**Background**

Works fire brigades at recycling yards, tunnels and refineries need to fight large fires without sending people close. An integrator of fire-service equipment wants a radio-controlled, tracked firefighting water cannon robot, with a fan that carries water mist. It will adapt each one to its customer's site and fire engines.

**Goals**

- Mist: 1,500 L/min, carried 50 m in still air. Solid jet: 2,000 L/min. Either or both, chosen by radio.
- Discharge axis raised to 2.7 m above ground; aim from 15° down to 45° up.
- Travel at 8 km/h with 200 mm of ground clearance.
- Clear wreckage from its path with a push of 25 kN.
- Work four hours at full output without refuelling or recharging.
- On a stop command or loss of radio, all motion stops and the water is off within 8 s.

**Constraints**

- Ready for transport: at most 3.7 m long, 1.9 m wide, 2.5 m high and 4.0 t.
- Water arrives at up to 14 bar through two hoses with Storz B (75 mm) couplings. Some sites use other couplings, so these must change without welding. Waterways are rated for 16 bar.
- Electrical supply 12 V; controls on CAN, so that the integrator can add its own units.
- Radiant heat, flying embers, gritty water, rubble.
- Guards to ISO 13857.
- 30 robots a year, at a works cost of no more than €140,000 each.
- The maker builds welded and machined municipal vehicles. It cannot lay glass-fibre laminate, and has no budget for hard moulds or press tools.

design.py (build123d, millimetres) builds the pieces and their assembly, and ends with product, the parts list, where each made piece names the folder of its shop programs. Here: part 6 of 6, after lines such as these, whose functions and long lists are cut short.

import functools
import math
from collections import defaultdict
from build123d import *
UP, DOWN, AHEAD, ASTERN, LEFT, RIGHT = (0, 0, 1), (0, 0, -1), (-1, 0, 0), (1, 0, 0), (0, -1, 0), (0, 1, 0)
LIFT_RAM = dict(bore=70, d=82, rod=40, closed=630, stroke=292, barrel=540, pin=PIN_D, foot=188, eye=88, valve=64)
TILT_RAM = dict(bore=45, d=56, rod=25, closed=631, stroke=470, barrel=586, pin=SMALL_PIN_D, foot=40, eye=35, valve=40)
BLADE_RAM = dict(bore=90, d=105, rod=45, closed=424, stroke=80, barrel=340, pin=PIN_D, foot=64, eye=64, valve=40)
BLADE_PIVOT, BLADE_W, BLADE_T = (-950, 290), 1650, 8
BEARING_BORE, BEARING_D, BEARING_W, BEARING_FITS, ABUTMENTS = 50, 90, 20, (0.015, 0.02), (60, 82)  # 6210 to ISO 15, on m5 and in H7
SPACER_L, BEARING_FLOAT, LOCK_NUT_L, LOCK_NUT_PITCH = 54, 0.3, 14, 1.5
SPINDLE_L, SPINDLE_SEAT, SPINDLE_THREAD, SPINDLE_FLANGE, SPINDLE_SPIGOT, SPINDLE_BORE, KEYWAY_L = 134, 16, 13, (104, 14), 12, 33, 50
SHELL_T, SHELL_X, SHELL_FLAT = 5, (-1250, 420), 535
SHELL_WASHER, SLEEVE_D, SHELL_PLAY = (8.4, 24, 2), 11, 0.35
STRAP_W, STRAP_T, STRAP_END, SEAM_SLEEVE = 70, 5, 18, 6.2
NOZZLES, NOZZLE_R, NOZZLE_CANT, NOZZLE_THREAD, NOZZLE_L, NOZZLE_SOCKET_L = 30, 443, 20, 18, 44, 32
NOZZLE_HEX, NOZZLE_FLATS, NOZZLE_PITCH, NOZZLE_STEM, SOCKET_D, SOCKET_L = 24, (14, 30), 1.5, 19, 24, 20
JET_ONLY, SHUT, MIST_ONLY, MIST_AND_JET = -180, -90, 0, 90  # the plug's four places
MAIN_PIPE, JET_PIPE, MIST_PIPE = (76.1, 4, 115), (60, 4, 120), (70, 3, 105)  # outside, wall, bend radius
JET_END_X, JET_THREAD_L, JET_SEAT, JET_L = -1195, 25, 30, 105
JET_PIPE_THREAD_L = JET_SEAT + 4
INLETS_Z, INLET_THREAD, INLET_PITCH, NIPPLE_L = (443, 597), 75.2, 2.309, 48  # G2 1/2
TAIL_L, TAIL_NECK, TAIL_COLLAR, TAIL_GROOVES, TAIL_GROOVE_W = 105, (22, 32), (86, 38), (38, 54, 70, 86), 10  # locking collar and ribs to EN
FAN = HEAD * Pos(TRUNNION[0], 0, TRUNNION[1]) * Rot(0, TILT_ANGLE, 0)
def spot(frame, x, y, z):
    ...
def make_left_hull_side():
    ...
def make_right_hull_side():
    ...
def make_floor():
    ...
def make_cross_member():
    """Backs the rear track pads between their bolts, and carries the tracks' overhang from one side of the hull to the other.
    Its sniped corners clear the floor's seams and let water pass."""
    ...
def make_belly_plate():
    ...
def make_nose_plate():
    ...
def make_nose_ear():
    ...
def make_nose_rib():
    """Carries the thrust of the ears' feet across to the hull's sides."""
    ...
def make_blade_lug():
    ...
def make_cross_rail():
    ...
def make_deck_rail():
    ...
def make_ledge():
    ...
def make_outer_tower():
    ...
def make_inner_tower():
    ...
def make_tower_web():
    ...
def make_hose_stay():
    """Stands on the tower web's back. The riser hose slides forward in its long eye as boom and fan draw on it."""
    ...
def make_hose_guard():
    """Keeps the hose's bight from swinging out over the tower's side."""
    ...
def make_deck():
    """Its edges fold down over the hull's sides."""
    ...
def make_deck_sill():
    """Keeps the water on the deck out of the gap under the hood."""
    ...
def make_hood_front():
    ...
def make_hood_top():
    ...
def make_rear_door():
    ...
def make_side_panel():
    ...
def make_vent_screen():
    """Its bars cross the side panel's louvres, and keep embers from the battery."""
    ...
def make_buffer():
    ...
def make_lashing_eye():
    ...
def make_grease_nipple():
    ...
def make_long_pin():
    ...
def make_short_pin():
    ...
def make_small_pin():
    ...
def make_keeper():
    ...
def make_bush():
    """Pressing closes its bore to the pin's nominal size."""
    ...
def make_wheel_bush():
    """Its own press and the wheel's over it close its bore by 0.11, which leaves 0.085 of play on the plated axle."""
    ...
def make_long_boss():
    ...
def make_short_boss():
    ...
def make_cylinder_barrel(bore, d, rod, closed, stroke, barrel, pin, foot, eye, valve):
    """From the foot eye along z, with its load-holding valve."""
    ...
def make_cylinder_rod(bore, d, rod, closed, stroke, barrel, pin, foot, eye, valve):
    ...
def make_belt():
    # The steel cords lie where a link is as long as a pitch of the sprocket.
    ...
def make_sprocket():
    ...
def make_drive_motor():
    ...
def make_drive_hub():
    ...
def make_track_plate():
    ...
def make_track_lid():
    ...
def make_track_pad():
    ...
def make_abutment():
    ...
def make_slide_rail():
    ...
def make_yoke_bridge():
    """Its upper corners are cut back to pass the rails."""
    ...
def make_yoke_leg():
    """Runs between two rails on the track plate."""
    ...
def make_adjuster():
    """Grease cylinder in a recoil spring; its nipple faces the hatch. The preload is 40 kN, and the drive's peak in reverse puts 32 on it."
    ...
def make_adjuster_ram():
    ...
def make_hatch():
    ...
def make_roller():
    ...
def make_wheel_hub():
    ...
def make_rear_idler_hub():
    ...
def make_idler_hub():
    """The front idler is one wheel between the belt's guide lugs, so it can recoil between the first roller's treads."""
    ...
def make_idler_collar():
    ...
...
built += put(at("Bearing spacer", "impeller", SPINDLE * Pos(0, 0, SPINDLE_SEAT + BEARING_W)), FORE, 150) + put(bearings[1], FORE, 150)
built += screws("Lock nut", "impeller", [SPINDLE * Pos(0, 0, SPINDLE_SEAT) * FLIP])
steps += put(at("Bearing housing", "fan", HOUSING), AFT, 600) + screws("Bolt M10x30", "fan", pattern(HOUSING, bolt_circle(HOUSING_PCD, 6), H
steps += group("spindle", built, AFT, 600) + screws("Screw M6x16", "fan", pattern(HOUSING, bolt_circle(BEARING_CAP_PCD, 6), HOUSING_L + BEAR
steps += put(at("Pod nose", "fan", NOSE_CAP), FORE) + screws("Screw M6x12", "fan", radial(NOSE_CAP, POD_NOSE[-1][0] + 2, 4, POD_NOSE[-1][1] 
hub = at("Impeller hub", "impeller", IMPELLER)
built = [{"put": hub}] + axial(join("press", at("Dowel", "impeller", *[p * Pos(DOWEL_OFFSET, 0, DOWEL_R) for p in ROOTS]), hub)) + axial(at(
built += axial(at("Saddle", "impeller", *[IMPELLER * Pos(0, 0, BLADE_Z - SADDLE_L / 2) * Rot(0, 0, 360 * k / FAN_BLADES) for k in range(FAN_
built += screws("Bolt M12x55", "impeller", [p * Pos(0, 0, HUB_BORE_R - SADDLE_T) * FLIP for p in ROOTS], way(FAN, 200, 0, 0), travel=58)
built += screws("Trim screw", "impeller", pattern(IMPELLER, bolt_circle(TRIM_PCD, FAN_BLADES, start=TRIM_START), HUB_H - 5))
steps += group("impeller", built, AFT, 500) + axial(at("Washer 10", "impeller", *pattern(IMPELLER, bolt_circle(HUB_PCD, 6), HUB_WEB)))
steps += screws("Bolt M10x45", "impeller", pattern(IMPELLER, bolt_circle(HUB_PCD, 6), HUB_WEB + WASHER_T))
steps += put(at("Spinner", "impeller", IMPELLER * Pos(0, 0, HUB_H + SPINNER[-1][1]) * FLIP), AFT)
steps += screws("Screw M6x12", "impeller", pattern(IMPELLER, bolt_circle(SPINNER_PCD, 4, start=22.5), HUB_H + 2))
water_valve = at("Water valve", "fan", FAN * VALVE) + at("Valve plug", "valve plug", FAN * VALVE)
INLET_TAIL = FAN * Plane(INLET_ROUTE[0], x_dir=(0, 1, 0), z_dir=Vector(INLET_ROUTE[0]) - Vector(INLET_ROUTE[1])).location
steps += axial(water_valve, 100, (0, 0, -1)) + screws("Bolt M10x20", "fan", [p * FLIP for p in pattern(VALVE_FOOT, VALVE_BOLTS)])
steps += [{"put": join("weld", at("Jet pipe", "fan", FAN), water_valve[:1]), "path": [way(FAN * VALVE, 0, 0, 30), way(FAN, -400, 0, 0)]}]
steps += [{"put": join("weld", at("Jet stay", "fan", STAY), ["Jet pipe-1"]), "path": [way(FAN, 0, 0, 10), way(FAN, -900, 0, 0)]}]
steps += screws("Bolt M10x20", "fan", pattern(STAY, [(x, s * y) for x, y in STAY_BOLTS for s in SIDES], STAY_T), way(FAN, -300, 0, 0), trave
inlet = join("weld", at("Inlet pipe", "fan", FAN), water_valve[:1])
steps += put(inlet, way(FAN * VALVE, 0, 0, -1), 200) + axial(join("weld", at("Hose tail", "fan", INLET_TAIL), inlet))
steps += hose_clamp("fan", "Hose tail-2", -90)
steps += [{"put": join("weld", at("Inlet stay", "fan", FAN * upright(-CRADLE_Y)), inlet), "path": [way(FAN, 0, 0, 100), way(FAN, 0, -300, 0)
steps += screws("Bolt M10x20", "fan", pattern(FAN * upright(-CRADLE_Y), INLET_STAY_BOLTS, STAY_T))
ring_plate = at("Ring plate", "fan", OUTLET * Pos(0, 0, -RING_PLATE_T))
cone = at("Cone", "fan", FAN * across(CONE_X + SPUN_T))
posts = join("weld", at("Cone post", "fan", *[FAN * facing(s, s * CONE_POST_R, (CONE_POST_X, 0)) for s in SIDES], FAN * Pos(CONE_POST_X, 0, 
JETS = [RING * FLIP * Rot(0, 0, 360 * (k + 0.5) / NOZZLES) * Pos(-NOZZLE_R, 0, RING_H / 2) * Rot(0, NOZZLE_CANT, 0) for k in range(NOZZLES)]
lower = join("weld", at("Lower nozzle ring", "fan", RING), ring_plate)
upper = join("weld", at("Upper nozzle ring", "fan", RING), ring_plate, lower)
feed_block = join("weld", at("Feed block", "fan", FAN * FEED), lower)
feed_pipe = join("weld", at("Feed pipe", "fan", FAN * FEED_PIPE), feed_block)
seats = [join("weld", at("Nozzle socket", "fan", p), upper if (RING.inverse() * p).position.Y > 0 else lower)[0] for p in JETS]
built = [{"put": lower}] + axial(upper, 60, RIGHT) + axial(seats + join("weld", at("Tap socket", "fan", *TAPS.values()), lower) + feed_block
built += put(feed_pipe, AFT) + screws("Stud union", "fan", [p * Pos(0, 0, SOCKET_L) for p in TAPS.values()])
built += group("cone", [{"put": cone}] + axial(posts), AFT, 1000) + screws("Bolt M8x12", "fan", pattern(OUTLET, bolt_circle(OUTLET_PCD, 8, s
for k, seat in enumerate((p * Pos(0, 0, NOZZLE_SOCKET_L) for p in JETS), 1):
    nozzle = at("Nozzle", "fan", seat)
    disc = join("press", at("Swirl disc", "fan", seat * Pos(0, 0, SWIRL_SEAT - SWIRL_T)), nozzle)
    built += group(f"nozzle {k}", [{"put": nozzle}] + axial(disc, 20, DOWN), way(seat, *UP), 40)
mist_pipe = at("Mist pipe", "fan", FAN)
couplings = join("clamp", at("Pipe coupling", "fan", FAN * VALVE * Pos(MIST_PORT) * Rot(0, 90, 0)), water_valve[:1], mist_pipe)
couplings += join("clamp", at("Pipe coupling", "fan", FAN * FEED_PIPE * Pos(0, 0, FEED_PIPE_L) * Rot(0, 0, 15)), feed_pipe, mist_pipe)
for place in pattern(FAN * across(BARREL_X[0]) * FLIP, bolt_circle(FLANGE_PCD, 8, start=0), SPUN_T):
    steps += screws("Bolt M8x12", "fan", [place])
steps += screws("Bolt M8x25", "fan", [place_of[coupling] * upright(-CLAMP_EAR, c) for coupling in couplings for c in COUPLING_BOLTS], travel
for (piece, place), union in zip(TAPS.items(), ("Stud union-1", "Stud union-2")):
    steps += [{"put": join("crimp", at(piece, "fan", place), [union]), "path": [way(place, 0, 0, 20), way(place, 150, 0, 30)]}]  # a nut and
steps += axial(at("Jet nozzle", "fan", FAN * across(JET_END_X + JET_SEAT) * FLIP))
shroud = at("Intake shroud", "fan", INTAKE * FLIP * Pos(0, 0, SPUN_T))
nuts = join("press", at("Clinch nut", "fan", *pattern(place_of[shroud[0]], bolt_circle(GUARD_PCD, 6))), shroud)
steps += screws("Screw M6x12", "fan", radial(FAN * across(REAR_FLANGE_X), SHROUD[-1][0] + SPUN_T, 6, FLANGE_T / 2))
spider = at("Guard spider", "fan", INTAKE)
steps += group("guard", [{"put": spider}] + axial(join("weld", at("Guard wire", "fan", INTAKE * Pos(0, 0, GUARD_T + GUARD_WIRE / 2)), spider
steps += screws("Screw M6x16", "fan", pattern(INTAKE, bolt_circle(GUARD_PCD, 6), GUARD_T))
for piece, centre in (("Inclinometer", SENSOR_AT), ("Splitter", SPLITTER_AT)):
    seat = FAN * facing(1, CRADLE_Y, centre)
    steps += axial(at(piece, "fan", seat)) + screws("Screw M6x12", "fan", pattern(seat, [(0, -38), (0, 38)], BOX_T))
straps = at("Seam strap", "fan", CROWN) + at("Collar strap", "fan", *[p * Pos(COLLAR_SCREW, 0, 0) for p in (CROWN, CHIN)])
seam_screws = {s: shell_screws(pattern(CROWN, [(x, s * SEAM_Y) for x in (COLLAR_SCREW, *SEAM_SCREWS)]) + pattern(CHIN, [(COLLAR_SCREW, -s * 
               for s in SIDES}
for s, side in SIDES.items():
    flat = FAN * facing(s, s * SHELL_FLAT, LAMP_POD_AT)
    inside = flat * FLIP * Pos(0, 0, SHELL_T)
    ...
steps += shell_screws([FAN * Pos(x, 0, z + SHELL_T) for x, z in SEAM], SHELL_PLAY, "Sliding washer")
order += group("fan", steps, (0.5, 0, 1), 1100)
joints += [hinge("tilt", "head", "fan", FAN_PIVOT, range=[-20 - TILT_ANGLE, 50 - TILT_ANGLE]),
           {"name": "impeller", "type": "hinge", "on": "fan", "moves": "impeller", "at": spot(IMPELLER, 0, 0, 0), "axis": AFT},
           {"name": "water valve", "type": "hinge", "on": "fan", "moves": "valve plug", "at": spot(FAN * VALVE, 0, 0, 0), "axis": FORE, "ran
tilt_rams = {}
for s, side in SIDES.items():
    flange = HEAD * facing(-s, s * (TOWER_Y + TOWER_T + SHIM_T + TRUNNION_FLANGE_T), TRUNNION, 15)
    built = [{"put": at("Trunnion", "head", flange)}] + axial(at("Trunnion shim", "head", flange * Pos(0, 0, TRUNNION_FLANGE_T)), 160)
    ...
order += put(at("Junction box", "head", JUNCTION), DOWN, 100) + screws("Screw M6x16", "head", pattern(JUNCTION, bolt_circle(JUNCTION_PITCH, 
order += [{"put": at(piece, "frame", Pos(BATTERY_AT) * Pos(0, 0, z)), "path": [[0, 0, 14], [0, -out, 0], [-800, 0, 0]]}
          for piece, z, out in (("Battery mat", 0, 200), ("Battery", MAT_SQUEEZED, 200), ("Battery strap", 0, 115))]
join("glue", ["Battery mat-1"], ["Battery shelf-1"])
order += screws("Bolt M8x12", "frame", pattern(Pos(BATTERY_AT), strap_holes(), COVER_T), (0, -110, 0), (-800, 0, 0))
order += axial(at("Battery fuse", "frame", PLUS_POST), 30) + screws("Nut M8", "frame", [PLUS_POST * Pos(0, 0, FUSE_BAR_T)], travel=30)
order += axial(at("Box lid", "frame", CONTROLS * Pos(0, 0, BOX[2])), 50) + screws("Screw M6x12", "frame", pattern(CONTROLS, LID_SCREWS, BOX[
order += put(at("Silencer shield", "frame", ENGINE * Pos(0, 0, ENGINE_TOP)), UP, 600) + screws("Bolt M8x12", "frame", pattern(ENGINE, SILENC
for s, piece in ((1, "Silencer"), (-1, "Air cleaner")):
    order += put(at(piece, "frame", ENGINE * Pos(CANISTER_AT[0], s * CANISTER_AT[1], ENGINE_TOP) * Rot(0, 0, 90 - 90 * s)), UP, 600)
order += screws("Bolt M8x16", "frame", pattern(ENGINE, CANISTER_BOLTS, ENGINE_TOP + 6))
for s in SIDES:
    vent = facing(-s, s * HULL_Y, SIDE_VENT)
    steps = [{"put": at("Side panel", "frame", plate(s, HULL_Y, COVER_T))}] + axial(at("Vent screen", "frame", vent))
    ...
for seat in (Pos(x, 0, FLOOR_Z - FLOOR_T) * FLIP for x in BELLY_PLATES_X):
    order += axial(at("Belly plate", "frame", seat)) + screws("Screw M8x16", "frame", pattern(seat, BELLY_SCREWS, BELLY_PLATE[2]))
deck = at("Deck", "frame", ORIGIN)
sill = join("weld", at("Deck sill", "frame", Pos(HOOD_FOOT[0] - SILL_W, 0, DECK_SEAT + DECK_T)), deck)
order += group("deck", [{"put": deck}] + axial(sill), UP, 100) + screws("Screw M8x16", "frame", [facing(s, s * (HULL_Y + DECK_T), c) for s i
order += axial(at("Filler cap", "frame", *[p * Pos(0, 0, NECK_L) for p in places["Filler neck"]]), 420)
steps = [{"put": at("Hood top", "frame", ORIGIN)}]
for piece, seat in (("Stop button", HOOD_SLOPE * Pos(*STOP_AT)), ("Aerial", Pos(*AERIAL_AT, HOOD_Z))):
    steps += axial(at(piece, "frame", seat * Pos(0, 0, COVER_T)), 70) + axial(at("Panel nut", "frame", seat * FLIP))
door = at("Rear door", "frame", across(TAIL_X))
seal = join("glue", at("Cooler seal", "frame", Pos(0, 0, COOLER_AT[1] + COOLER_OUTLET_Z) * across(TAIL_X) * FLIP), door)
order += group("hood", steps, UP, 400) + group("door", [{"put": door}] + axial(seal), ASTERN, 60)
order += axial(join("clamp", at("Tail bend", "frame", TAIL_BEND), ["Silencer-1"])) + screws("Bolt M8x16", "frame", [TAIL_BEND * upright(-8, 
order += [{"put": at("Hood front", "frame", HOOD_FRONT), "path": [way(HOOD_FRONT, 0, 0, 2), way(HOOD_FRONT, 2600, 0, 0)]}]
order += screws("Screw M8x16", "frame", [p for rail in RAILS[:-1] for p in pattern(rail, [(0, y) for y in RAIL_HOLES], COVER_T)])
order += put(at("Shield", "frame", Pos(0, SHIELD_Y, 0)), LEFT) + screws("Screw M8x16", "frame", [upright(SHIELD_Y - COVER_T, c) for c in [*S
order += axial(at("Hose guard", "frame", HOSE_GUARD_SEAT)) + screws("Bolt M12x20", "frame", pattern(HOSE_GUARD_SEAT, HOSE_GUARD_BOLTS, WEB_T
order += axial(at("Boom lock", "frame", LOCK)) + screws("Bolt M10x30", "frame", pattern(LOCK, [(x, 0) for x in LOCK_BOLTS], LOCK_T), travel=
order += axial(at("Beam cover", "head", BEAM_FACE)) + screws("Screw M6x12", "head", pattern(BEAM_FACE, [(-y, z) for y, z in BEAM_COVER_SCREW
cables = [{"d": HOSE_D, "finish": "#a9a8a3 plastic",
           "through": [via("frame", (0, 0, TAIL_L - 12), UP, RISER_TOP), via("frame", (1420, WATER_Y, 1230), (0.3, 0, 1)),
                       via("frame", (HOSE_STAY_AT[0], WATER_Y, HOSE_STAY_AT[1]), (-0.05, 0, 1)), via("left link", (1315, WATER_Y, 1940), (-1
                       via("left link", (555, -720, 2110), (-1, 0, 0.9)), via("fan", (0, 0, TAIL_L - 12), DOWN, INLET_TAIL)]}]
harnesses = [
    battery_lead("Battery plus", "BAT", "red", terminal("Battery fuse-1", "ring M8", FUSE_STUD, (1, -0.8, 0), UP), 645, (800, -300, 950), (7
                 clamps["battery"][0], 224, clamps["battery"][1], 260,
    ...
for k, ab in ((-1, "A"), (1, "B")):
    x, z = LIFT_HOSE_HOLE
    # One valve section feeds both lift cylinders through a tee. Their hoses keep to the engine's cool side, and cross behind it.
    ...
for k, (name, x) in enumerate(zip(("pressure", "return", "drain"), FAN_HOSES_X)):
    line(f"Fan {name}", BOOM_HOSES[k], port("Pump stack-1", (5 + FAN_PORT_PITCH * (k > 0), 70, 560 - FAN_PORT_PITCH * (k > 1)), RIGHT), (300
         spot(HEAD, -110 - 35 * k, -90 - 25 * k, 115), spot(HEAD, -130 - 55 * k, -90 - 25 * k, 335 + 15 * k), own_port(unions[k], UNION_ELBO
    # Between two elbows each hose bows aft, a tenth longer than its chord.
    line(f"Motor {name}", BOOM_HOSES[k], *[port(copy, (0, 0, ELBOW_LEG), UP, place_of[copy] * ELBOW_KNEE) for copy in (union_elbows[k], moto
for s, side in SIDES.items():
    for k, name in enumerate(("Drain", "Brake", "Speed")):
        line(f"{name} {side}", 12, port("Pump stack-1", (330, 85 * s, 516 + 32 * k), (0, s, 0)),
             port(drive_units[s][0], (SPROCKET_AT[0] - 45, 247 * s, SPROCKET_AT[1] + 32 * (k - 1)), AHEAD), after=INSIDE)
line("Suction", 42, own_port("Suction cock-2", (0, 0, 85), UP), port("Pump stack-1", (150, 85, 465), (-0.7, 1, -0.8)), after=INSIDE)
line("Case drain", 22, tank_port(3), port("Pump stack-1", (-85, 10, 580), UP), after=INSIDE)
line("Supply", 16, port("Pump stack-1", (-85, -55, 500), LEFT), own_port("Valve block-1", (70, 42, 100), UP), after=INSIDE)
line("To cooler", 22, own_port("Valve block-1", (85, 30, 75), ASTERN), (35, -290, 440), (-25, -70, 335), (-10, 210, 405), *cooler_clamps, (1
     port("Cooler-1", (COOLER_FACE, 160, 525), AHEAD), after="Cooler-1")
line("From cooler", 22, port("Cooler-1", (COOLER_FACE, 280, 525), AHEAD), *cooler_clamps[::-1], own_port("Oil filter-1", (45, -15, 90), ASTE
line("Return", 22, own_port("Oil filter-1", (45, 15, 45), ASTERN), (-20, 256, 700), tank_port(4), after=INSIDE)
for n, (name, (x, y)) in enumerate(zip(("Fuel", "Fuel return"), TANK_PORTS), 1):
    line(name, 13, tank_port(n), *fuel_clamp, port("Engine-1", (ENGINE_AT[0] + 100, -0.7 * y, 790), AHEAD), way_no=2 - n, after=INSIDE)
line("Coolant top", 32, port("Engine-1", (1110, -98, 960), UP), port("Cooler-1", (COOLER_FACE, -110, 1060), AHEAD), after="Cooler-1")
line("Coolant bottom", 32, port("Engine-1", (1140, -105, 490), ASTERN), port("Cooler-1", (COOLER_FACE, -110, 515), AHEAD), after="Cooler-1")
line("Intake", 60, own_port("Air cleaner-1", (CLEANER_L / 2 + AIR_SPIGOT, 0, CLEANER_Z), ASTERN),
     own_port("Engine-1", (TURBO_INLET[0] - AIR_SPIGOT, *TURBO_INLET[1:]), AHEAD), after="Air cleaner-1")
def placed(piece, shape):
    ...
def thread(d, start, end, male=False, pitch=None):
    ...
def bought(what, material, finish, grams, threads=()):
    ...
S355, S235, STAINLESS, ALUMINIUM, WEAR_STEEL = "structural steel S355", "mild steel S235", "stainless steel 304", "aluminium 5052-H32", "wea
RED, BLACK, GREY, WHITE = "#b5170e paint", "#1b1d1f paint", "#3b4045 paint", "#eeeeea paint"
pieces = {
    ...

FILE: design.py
    **{name: bought(f"flanged compression limiter for M8, flange 24 x 2, sleeve {SLEEVE_D} x {length:g}", STAINLESS, WHITE, 8)
       for name, length in (("Shell washer", SHELL_T), ("Sliding washer", SHELL_T + SHELL_PLAY), ("Seam washer", SEAM_SLEEVE))},
    "Clinch nut": {"bought": "CLINCH M6"},
    **{f"Washer {d}": bought(f"large washer for M{d}, 3 thick", S235, "zinc steel", grams) for d, grams in ((10, 9), (12, 26), (16, 41))},
}
pieces["Nozzle"]["threads"] = [thread(NOZZLE_THREAD, (0, 0, -3), (0, 0, -NOZZLE_STEM), True, NOZZLE_PITCH)]
pieces["Nozzle socket"]["threads"] = [thread(NOZZLE_THREAD, (0, 0, SOCKET_L), (0, 0, 0), pitch=NOZZLE_PITCH)]
pieces["Jet pipe"]["threads"] = [thread(JET_PIPE[0], (JET_END_X, 0, 0), (JET_END_X + JET_PIPE_THREAD_L, 0, 0), True, 2)]
pieces["Jet nozzle"]["threads"] = [thread(JET_PIPE[0], (0, 0, 0), (0, 0, JET_THREAD_L), pitch=2)]
pieces["Spindle"]["threads"] = [thread(BEARING_BORE, (0, 0, 0), (0, 0, SPINDLE_THREAD), True, LOCK_NUT_PITCH)]

if __name__ == "__main__":
    assembly = Compound(children=[
        *placed("Floor", make_floor()),  # Floor
        *placed("Cross member", make_cross_member()),  # Cross member
        *placed("Left hull side", make_left_hull_side()),  # Left hull side
        *placed("Right hull side", make_right_hull_side()),  # Right hull side
        *placed("Nose plate", make_nose_plate()),  # Nose plate
        *placed("Cross rail", make_cross_rail()),  # Cross rail
        *placed("Deck rail", make_deck_rail()),  # Deck rail
        *placed("Cooler lug", make_cooler_lug()),  # Cooler lug
        *placed("Ledge", make_ledge()),  # Ledge
        *placed("Nose ear", make_nose_ear()),  # Nose ear
        *placed("Nose rib", make_nose_rib()),  # Nose rib
        *placed("Blade lug", make_blade_lug()),  # Blade lug
        *placed("Inner tower", make_inner_tower()),  # Inner tower
        *placed("Tower web", make_tower_web()),  # Tower web
        *placed("Outer tower", make_outer_tower()),  # Outer tower
        *placed("Battery shelf", make_battery_shelf()),  # Battery shelf
        *placed("Shield stay", make_shield_stay()),  # Shield stay
        *placed("Hose stay", make_hose_stay()),  # Hose stay
        *placed("Hose guard", make_hose_guard()),  # Hose guard
        *placed("Cable clamp", make_cable_clamp()),  # Cable clamp
        *placed("Lead clamp", make_lead_clamp()),  # Lead clamp
        *placed("Heavy clamp", make_heavy_clamp()),  # Heavy clamp
        *placed("Hose block", make_hose_block("Hose block")),  # Hose block
        *placed("Lift hose clamp", make_hose_block("Lift hose clamp")),  # Lift hose clamp
        *placed("Cooler hose clamp", make_hose_block("Cooler hose clamp")),  # Cooler hose clamp
        *placed("Fuel hose clamp", make_hose_block("Fuel hose clamp")),  # Fuel hose clamp
        *placed("Stay grommet", make_stay_grommet()),  # Stay grommet
        *placed("Nose grommet", make_nose_grommet()),  # Nose grommet
        *placed("Edge trim", make_edge_trim()),  # Edge trim
        *placed("Tower grommet", make_tower_grommet()),  # Tower grommet
        *placed("Drive motor", make_drive_motor()),  # Drive motor
        *placed("Drive hub", make_drive_hub()),  # Drive hub
        *placed("Sprocket", make_sprocket()),  # Sprocket
        *placed("Belt", make_belt()),  # Belt
        *placed("Bolt M16x35", make_bolt(16, 35)),  # Bolt M16x35
        *placed("Bolt M12x45", make_bolt(12, 45)),  # Bolt M12x45
        *placed("Track plate", make_track_plate()),  # Track plate
        *placed("Track pad", make_track_pad()),  # Track pad
        *placed("Abutment", make_abutment()),  # Abutment
        *placed("Slide rail", make_slide_rail()),  # Slide rail
        *placed("Track lid", make_track_lid()),  # Track lid
        *placed("Adjuster", make_adjuster()),  # Adjuster
        *placed("Adjuster ram", make_adjuster_ram()),  # Adjuster ram
        *placed("Yoke bridge", make_yoke_bridge()),  # Yoke bridge
        *placed("Yoke leg", make_yoke_leg()),  # Yoke leg
        *placed("Bolt M8x35", make_bolt(8, 35)),  # Bolt M8x35
        *placed("Idler hub", make_idler_hub()),  # Idler hub
        *placed("Idler wheel", make_idler_wheel()),  # Idler wheel
        *placed("Idler collar", make_idler_collar()),  # Idler collar
        *placed("Bush", make_bush()),  # Bush
        *placed("Idler seal", make_idler_seal()),  # Idler seal
        *placed("Sliding axle", make_sliding_axle()),  # Sliding axle
        *placed("Washer 16", make_washer(16)),  # Washer 16
        *placed("Axle bolt", make_axle_bolt()),  # Axle bolt
        *placed("Rear idler hub", make_rear_idler_hub()),  # Rear idler hub
        *placed("Wheel hub", make_wheel_hub()),  # Wheel hub
        *placed("Face seal", make_face_seal()),  # Face seal
        *placed("Axle", make_axle()),  # Axle
        *placed("Axle stop", make_axle_stop()),  # Axle stop
        *placed("Axle shims", make_axle_shims()),  # Axle shims
        *placed("Wheel bush", make_wheel_bush()),  # Wheel bush
        *placed("Roller", make_roller()),  # Roller
        *placed("Hatch", make_hatch()),  # Hatch
        *placed("Screw M8x16", make_screw(8, 16)),  # Screw M8x16
        *placed("Collector", make_collector()),  # Collector
        *placed("Riser", make_riser()),  # Riser
        *placed("Riser gusset", make_riser_gusset()),  # Riser gusset
        *placed("Strainer", make_strainer()),  # Strainer
        *placed("Collector gasket", make_collector_gasket()),  # Collector gasket
        *placed("Collector flange", make_collector_flange()),  # Collector flange
        *placed("Strainer grid", make_strainer_grid()),  # Strainer grid
        *placed("Strainer rail", make_strainer_rail()),  # Strainer rail
        *placed("Collector foot", make_collector_foot()),  # Collector foot
        *placed("Collector cap", make_collector_cap()),  # Collector cap
        *placed("Flush socket", make_flush_socket()),  # Flush socket
        *placed("Screw plug", make_screw_plug()),  # Screw plug
        *placed("Hose tail", make_hose_tail()),  # Hose tail
        *placed("Inlet nipple", make_inlet_nipple()),  # Inlet nipple
        *placed("Post", make_post()),  # Post
        *placed("Manifold bracket", make_manifold_bracket()),  # Manifold bracket
        *placed("Manifold rib", make_manifold_rib()),  # Manifold rib
        *placed("Coupling", make_coupling()),  # Coupling
        *placed("Bolt M8x25", make_bolt(8, 25)),  # Bolt M8x25
        *placed("Hose clamp", make_hose_clamp()),  # Hose clamp
        *placed("Bolt M12x25", make_bolt(12, 25)),  # Bolt M12x25
        *placed("Control box", make_control_box()),  # Control box
        *placed("Controller board", make_controller_board()),  # Controller board
        *placed("Screw M3x8", make_screw(3, 8)),  # Screw M3x8
        *placed("Lead gland", make_lead_gland()),  # Lead gland
        *placed("Gland", make_gland()),  # Gland
        *placed("Screw M6x12", make_screw(6, 12)),  # Screw M6x12
        *placed("Radio", make_radio()),  # Radio
        *placed("Isolator", make_isolator()),  # Isolator
        *placed("Jump socket", make_jump_socket()),  # Jump socket
        *placed("Panel nut", make_nut(22, 30, 6)),  # Panel nut
        *placed("Engine mount", make_engine_mount()),  # Engine mount
        *placed("Pump stay", make_pump_stay()),  # Pump stay
        *placed("Engine", make_engine()),  # Engine
        *placed("Turbo shield", make_turbo_shield()),  # Turbo shield
        *placed("Pump stack", make_pump_stack()),  # Pump stack
        *placed("Bolt M12x35", make_bolt(12, 35)),  # Bolt M12x35
        *placed("Tank trough", make_tank_trough()),  # Tank trough
        *placed("Tank end", make_tank_end()),  # Tank end
        *placed("Tank lid", make_tank_lid()),  # Tank lid
        *placed("Tank pad", make_tank_pad()),  # Tank pad
        *placed("Dip tube", make_dip_tube()),  # Dip tube
        *placed("Tank cock", make_tank_cock()),  # Tank cock
        *placed("Filler neck", make_filler_neck()),  # Filler neck
        *placed("Tank socket", make_tank_socket()),  # Tank socket
        *placed("Tank foot", make_tank_foot()),  # Tank foot
        *placed("Bolt M10x25", make_bolt(10, 25)),  # Bolt M10x25
        *placed("Suction cock", make_suction_cock()),  # Suction cock
        *placed("Valve block", make_valve_block()),  # Valve block
        *placed("Oil filter", make_oil_filter()),  # Oil filter
        *placed("Cooler", make_cooler()),  # Cooler
        *placed("Bolt M8x16", make_bolt(8, 16)),  # Bolt M8x16
        *placed("Mouldboard", make_mouldboard()),  # Mouldboard
        *placed("Blade arm", make_blade_arm()),  # Blade arm
        *placed("Blade lever", make_blade_lever()),  # Blade lever
        *placed("Blade end", make_blade_end()),  # Blade end
        *placed("Push tube", make_push_tube()),  # Push tube
        *placed("Blade tube", make_blade_tube()),  # Blade tube
        *placed("Short boss", make_short_boss()),  # Short boss
        *placed("Cutting edge", make_cutting_edge()),  # Cutting edge
        *placed("Bolt M12x20", make_bolt(12, 20)),  # Bolt M12x20
        *placed("Short pin", make_short_pin()),  # Short pin
        *placed("Keeper", make_keeper()),  # Keeper
        *placed("Bolt M10x16", make_bolt(10, 16)),  # Bolt M10x16
        *placed("Grease nipple", make_grease_nipple()),  # Grease nipple
        *placed("Blade cylinder barrel", make_cylinder_barrel(**BLADE_RAM)),  # Blade cylinder barrel
        *placed("Blade cylinder rod", make_cylinder_rod(**BLADE_RAM)),  # Blade cylinder rod
        *placed("Cross tube", make_cross_tube()),  # Cross tube
        *placed("Arm side", make_arm_side()),  # Arm side
        *placed("Arm strip", make_arm_strip()),  # Arm strip
        *placed("Long boss", make_long_boss()),  # Long boss
        *placed("Arm doubler", make_arm_doubler()),  # Arm doubler
        *placed("Type plate", make_type_plate()),  # Type plate
        *placed("Hose shelf", make_hose_shelf()),  # Hose shelf
        *placed("Long pin", make_long_pin()),  # Long pin
        *placed("Lift cylinder barrel", make_cylinder_barrel(**LIFT_RAM)),  # Lift cylinder barrel
        *placed("Lift cylinder rod", make_cylinder_rod(**LIFT_RAM)),  # Lift cylinder rod
        *placed("Bolt M10x20", make_bolt(10, 20)),  # Bolt M10x20
        *placed("Link", make_link()),  # Link
        *placed("Head beam", make_head_beam()),  # Head beam
        *placed("Inner cheek", make_inner_cheek()),  # Inner cheek
        *placed("Cheek", make_cheek()),  # Cheek
        *placed("Tilt lug", make_tilt_lug()),  # Tilt lug
        *placed("Head web", make_head_web()),  # Head web
        *placed("Cheek rib", make_cheek_rib()),  # Cheek rib
        *placed("Lamp shelf", make_lamp_shelf()),  # Lamp shelf
        *placed("Tee block", make_tee_block()),  # Tee block
        *placed("Pod", make_pod()),  # Pod
        *placed("Vane", make_vane()),  # Vane
        *placed("Barrel", make_barrel()),  # Barrel
        *placed("Front flange", make_front_flange()),  # Front flange
        *placed("Rear flange", make_rear_flange()),  # Rear flange
        *placed("Motor plate", make_motor_plate()),  # Motor plate
        *placed("Bulkhead union", make_bulkhead_union()),  # Bulkhead union
        *placed("Seam post", make_seam_post()),  # Seam post
        *placed("Cradle", make_cradle()),  # Cradle
        *placed("Tilt stud", make_tilt_stud()),  # Tilt stud
        *placed("Valve bracket", make_valve_bracket()),  # Valve bracket
        *placed("Fan motor", make_fan_motor()),  # Fan motor
        *placed("Fan shaft", make_fan_shaft()),  # Fan shaft
        *placed("Hose elbow", make_hose_elbow()),  # Hose elbow
        *placed("Spindle", make_spindle()),  # Spindle
        *placed("Bearing inner ring", make_bearing_inner_ring()),  # Bearing inner ring
        *placed("Bearing outer ring", make_bearing_outer_ring()),  # Bearing outer ring
        *placed("Bearing spacer", make_bearing_spacer()),  # Bearing spacer
        *placed("Bearing cap", make_bearing_cap()),  # Bearing cap
        *placed("Bearing housing", make_bearing_housing()),  # Bearing housing
        *placed("Lock nut", make_lock_nut()),  # Lock nut
        *placed("Bolt M10x30", make_bolt(10, 30)),  # Bolt M10x30
        *placed("Pod nose", make_pod_nose()),  # Pod nose
        *placed("Impeller hub", make_impeller_hub()),  # Impeller hub
        *placed("Dowel", make_dowel()),  # Dowel
        *placed("Fan blade", make_fan_blade()),  # Fan blade
        *placed("Saddle", make_saddle()),  # Saddle
        *placed("Trim screw", make_trim_screw()),  # Trim screw
        *placed("Bolt M12x55", make_bolt(12, 55)),  # Bolt M12x55
        *placed("Washer 10", make_washer(10)),  # Washer 10
        *placed("Bolt M10x45", make_bolt(10, 45)),  # Bolt M10x45
        *placed("Spinner", make_spinner()),  # Spinner
        *placed("Water valve", make_water_valve()),  # Water valve
        *placed("Valve plug", make_valve_plug()),  # Valve plug
        *placed("Jet pipe", make_jet_pipe()),  # Jet pipe
        *placed("Inlet pipe", make_inlet_pipe()),  # Inlet pipe
        *placed("Ring plate", make_ring_plate()),  # Ring plate
        *placed("Cone", make_cone()),  # Cone
        *placed("Cone post", make_cone_post()),  # Cone post
        *placed("Upper nozzle ring", make_upper_nozzle_ring()),  # Upper nozzle ring
        *placed("Lower nozzle ring", make_lower_nozzle_ring()),  # Lower nozzle ring
        *placed("Nozzle socket", make_nozzle_socket()),  # Nozzle socket
        *placed("Tap socket", make_tap_socket()),  # Tap socket
        *placed("Mist pipe", make_mist_pipe()),  # Mist pipe
        *placed("Feed pipe", make_feed_pipe()),  # Feed pipe
        *placed("Feed block", make_feed_block()),  # Feed block
        *placed("Stud union", make_stud_union()),  # Stud union
        *placed("Jet stay", make_jet_stay()),  # Jet stay
        *placed("Stay lug", make_stay_lug()),  # Stay lug
        *placed("Inlet stay", make_inlet_stay()),  # Inlet stay
        *placed("Pipe coupling", make_pipe_coupling()),  # Pipe coupling
        *placed("Bolt M8x12", make_bolt(8, 12)),  # Bolt M8x12
        *placed("Nozzle", make_nozzle()),  # Nozzle
        *placed("Swirl disc", make_swirl_disc()),  # Swirl disc
        *placed("Drain cock", make_drain_cock()),  # Drain cock
        *placed("Pressure gauge", make_pressure_gauge()),  # Pressure gauge
        *placed("Jet nozzle", make_jet_nozzle()),  # Jet nozzle
        *placed("Intake shroud", make_intake_shroud()),  # Intake shroud
        *placed("Clinch nut", make_clinch_nut()),  # Clinch nut
        *placed("Guard spider", make_guard_spider()),  # Guard spider
        *placed("Guard wire", make_guard_wire()),  # Guard wire
        *placed("Screw M6x16", make_screw(6, 16)),  # Screw M6x16
        *placed("Inclinometer", make_inclinometer()),  # Inclinometer
        *placed("Splitter", make_splitter()),  # Splitter
        *placed("Left shell", make_left_shell()),  # Left shell
        *placed("Pod lamp", make_pod_lamp()),  # Pod lamp
        *placed("Shell washer", make_shell_washer()),  # Shell washer
        *placed("Lamp pod", make_lamp_pod()),  # Lamp pod
        *placed("Tapping screw", make_screw(4.8, 16)),  # Tapping screw
        *placed("Sliding washer", make_sliding_washer()),  # Sliding washer
        *placed("Seam washer", make_seam_washer()),  # Seam washer
        *placed("Seam strap", make_seam_strap()),  # Seam strap
        *placed("Collar strap", make_collar_strap()),  # Collar strap
        *placed("Right shell", make_right_shell()),  # Right shell
        *placed("Trunnion", make_trunnion()),  # Trunnion
        *placed("Trunnion shim", make_trunnion_shim()),  # Trunnion shim
        *placed("Bolt M12x30", make_bolt(12, 30)),  # Bolt M12x30
        *placed("Tilt cylinder barrel", make_cylinder_barrel(**TILT_RAM)),  # Tilt cylinder barrel
        *placed("Tilt cylinder rod", make_cylinder_rod(**TILT_RAM)),  # Tilt cylinder rod
        *placed("Small pin", make_small_pin()),  # Small pin
        *placed("Washer 12", make_washer(12)),  # Washer 12
        *placed("Work lamp", make_work_lamp()),  # Work lamp
        *placed("Junction box", make_junction_box()),  # Junction box
        *placed("Beam cover", make_beam_cover()),  # Beam cover
        *placed("Battery mat", make_battery_mat()),  # Battery mat
        *placed("Battery", make_battery()),  # Battery
        *placed("Battery strap", make_battery_strap()),  # Battery strap
        *placed("Battery fuse", make_battery_fuse()),  # Battery fuse
        *placed("Nut M8", make_nut(8, 13, 6.8)),  # Nut M8
        *placed("Earth stud", make_earth_stud()),  # Earth stud
        *placed("Box lid", make_box_lid()),  # Box lid
        *placed("Silencer", make_silencer()),  # Silencer
        *placed("Tail bend", make_tail_bend()),  # Tail bend
        *placed("Silencer shield", make_silencer_shield()),  # Silencer shield
        *placed("Air cleaner", make_air_cleaner()),  # Air cleaner
        *placed("Side panel", make_side_panel()),  # Side panel
        *placed("Vent screen", make_vent_screen()),  # Vent screen
        *placed("Lashing eye", make_lashing_eye()),  # Lashing eye
        *placed("Buffer", make_buffer()),  # Buffer
        *placed("Deck", make_deck()),  # Deck
        *placed("Belly plate", make_belly_plate()),  # Belly plate
        *placed("Deck sill", make_deck_sill()),  # Deck sill
        *placed("Filler cap", make_filler_cap()),  # Filler cap
        *placed("Hood top", make_hood_top()),  # Hood top
        *placed("Stop button", make_stop_button()),  # Stop button
        *placed("Aerial", make_aerial()),  # Aerial
        *placed("Rear door", make_rear_door()),  # Rear door
        *placed("Cooler seal", make_cooler_seal()),  # Cooler seal
        *placed("Hood front", make_hood_front()),  # Hood front
        *placed("Shield", make_shield()),  # Shield
        *placed("Boom lock", make_boom_lock()),  # Boom lock
    ])

    product = {
        "name": "TAF20 tracked firefighting turbine robot",
        "yearly": 30,
        "pieces": pieces,

        "bodies": dict(bodies),
        "joins": joins,
        "joints": joints,
        "loops": loops,
        "couples": couples,
        "drives": [
            *[{"joint": f"{side} track", "by": drive_units[s], "rated": 2200, "peak": 3300, "speed": 700, "brake": True} for s, side in SIDES.items()],
            # At 180 bar and the shortest lever: the boom lifts by 2 x 69 kN x 0.32 m, tilt pulls by 2 x 20 kN x 0.27 m, the blade lifts by 86 kN x 0.12 m.
            # A push of 25 kN on the lowered edge asks 7250 Nm of it, and the tracks' peak of 32 kN asks 9300.
            # Boom and tilt have a second cylinder on the right, and each cylinder's brake is its holding valve
            {"joint": "boom", "by": lift_rams[-1], "rated": 36000, "peak": 44000, "speed": 4, "brake": True},
            {"joint": "tilt", "by": tilt_rams[-1], "rated": 3000, "peak": 10800, "speed": 7, "brake": True},
            {"joint": "blade", "by": blade_ram, "rated": 8600, "peak": 10300, "speed": 10, "brake": True},
            {"joint": "impeller", "by": fan_motor, "rated": 100, "peak": 102, "speed": 14400},
            # The store gives the valve's motor 60 W. The jet is off in 2.6 s, the mist in 2.9, both in 6.5; a faster close would hammer the supply hoses.
            {"joint": "water valve", "by": water_valve, "rated": 60, "peak": 80, "speed": 25, "brake": True},
        ],
        "tools": [{"on": "Jet nozzle-1", "at": spot(FAN, JET_END_X + JET_SEAT - JET_L, 0, 0), "payload_kg": 20}],
        "digs": ["Cutting edge-1", "Mouldboard-1", "Blade end-1", "Blade end-2"],
        # Battery minus goes to the engine, and a 35 mm2 strap from there to the hull.
        # Rails, all 12 V from the battery and the 90 A alternator, behind the 250 A fuse on the plus post and the isolator:
        #   VBAT  starter, the engine's own start and glow relays, and the jump socket by 35 mm2; controller board by the isolator's 20 A fuse (cable Power, J1), 12 A
        #   +12V  F1 2 A: 5 V logic, radio receiver (Radio, J3, CAN; Aerial), and both stop channels (Stop, J2)
        #   DRIVE K1, K4 and F2 7.5 A: valve block for boom, tilt and blade (Valves, J4), pump control for tracks, their brakes and the fan (Pumps); CAN, 4.5 A
        #   IGNITION K1, K4 and F4 3 A: the engine's control unit, which takes its speed and reports oil, heat and charge by CAN, 1 A;
        #         START by K3 feeds only the coil of the engine's start relay, 0.3 A (Engine, J5)
        #   BOOM  K1, K4 and F3 3 A: water valve's actuator and inclinometer, CAN (Boom, J6; Fan; Water valve; Inclinometer), 2.1 A
        #   LAMPS F5 7.5 A and K2: two work lamps and two pod lamps (Boom, Fan and each lamp's cable), 4 A
        # Pump control and water valve, at the two ends of the bus, have their 120 ohm switched in.
        # Each stop channel runs through a contact of the button and one of the receiver to the coil of its own relay, K1 or K4, whose contacts are in series.
        # If either drops, the engine stops, pumps and valves centre, the spring brakes close, and the water valve, left without supply, runs shut.
        # The controller reads the voltage behind each contact, and does not start with one welded.
        "cables": cables,
        "harnesses": harnesses,
        "order": order,
        "show": [
            {"move": {"boom": -47, "tilt": -19, "blade": -18, "water valve": SHUT}, "seconds": 1.5},
            {"move": {"left track": -240, "right track": -240}, "seconds": 1},
            {"move": {"tilt": 31, "blade": 0}, "seconds": 1},
            {"move": {"boom": 0, "impeller": 720}, "seconds": 1.5},
            {"move": {"tilt": 0, "impeller": 2880, "water valve": MIST_ONLY}, "seconds": 2},
        ],
        "spec": {
            "grams": 3500000,
            "size": [None, BLADE_W, None], "volts": 12,
            "flows": [{"of": "water", "bar": 16, "in": spot(INLETS[0], 0, 0, NIPPLE_L), "out": spot(RISER_TOP, 0, 0, TAIL_L - 20), "bore": 4},
                      *[{"of": "water", "bar": 16, "in": spot(INLET_TAIL, 0, 0, TAIL_L - 20), "out": out, "open": {"water valve": angle}, "shut": {"water valve": SHUT}, "bore": clear}
                        for out, clear, angles in ((spot(JETS[0], 0, 0, NOZZLE_SOCKET_L + NOZZLE_L - 8), 3, (MIST_ONLY, MIST_AND_JET)),
                                                   (spot(FAN, JET_END_X - 65, 0, 0), 30, (JET_ONLY, MIST_AND_JET)))
                        for angle in angles]],
            "loads": [{"on": "Mouldboard-1", "newtons": 25000, "way": ASTERN}, {"on": "Jet nozzle-1", "newtons": 2600, "way": AFT},
                      *[{"in": half, "bar": 16} for half in upper + lower]],
        },
    }
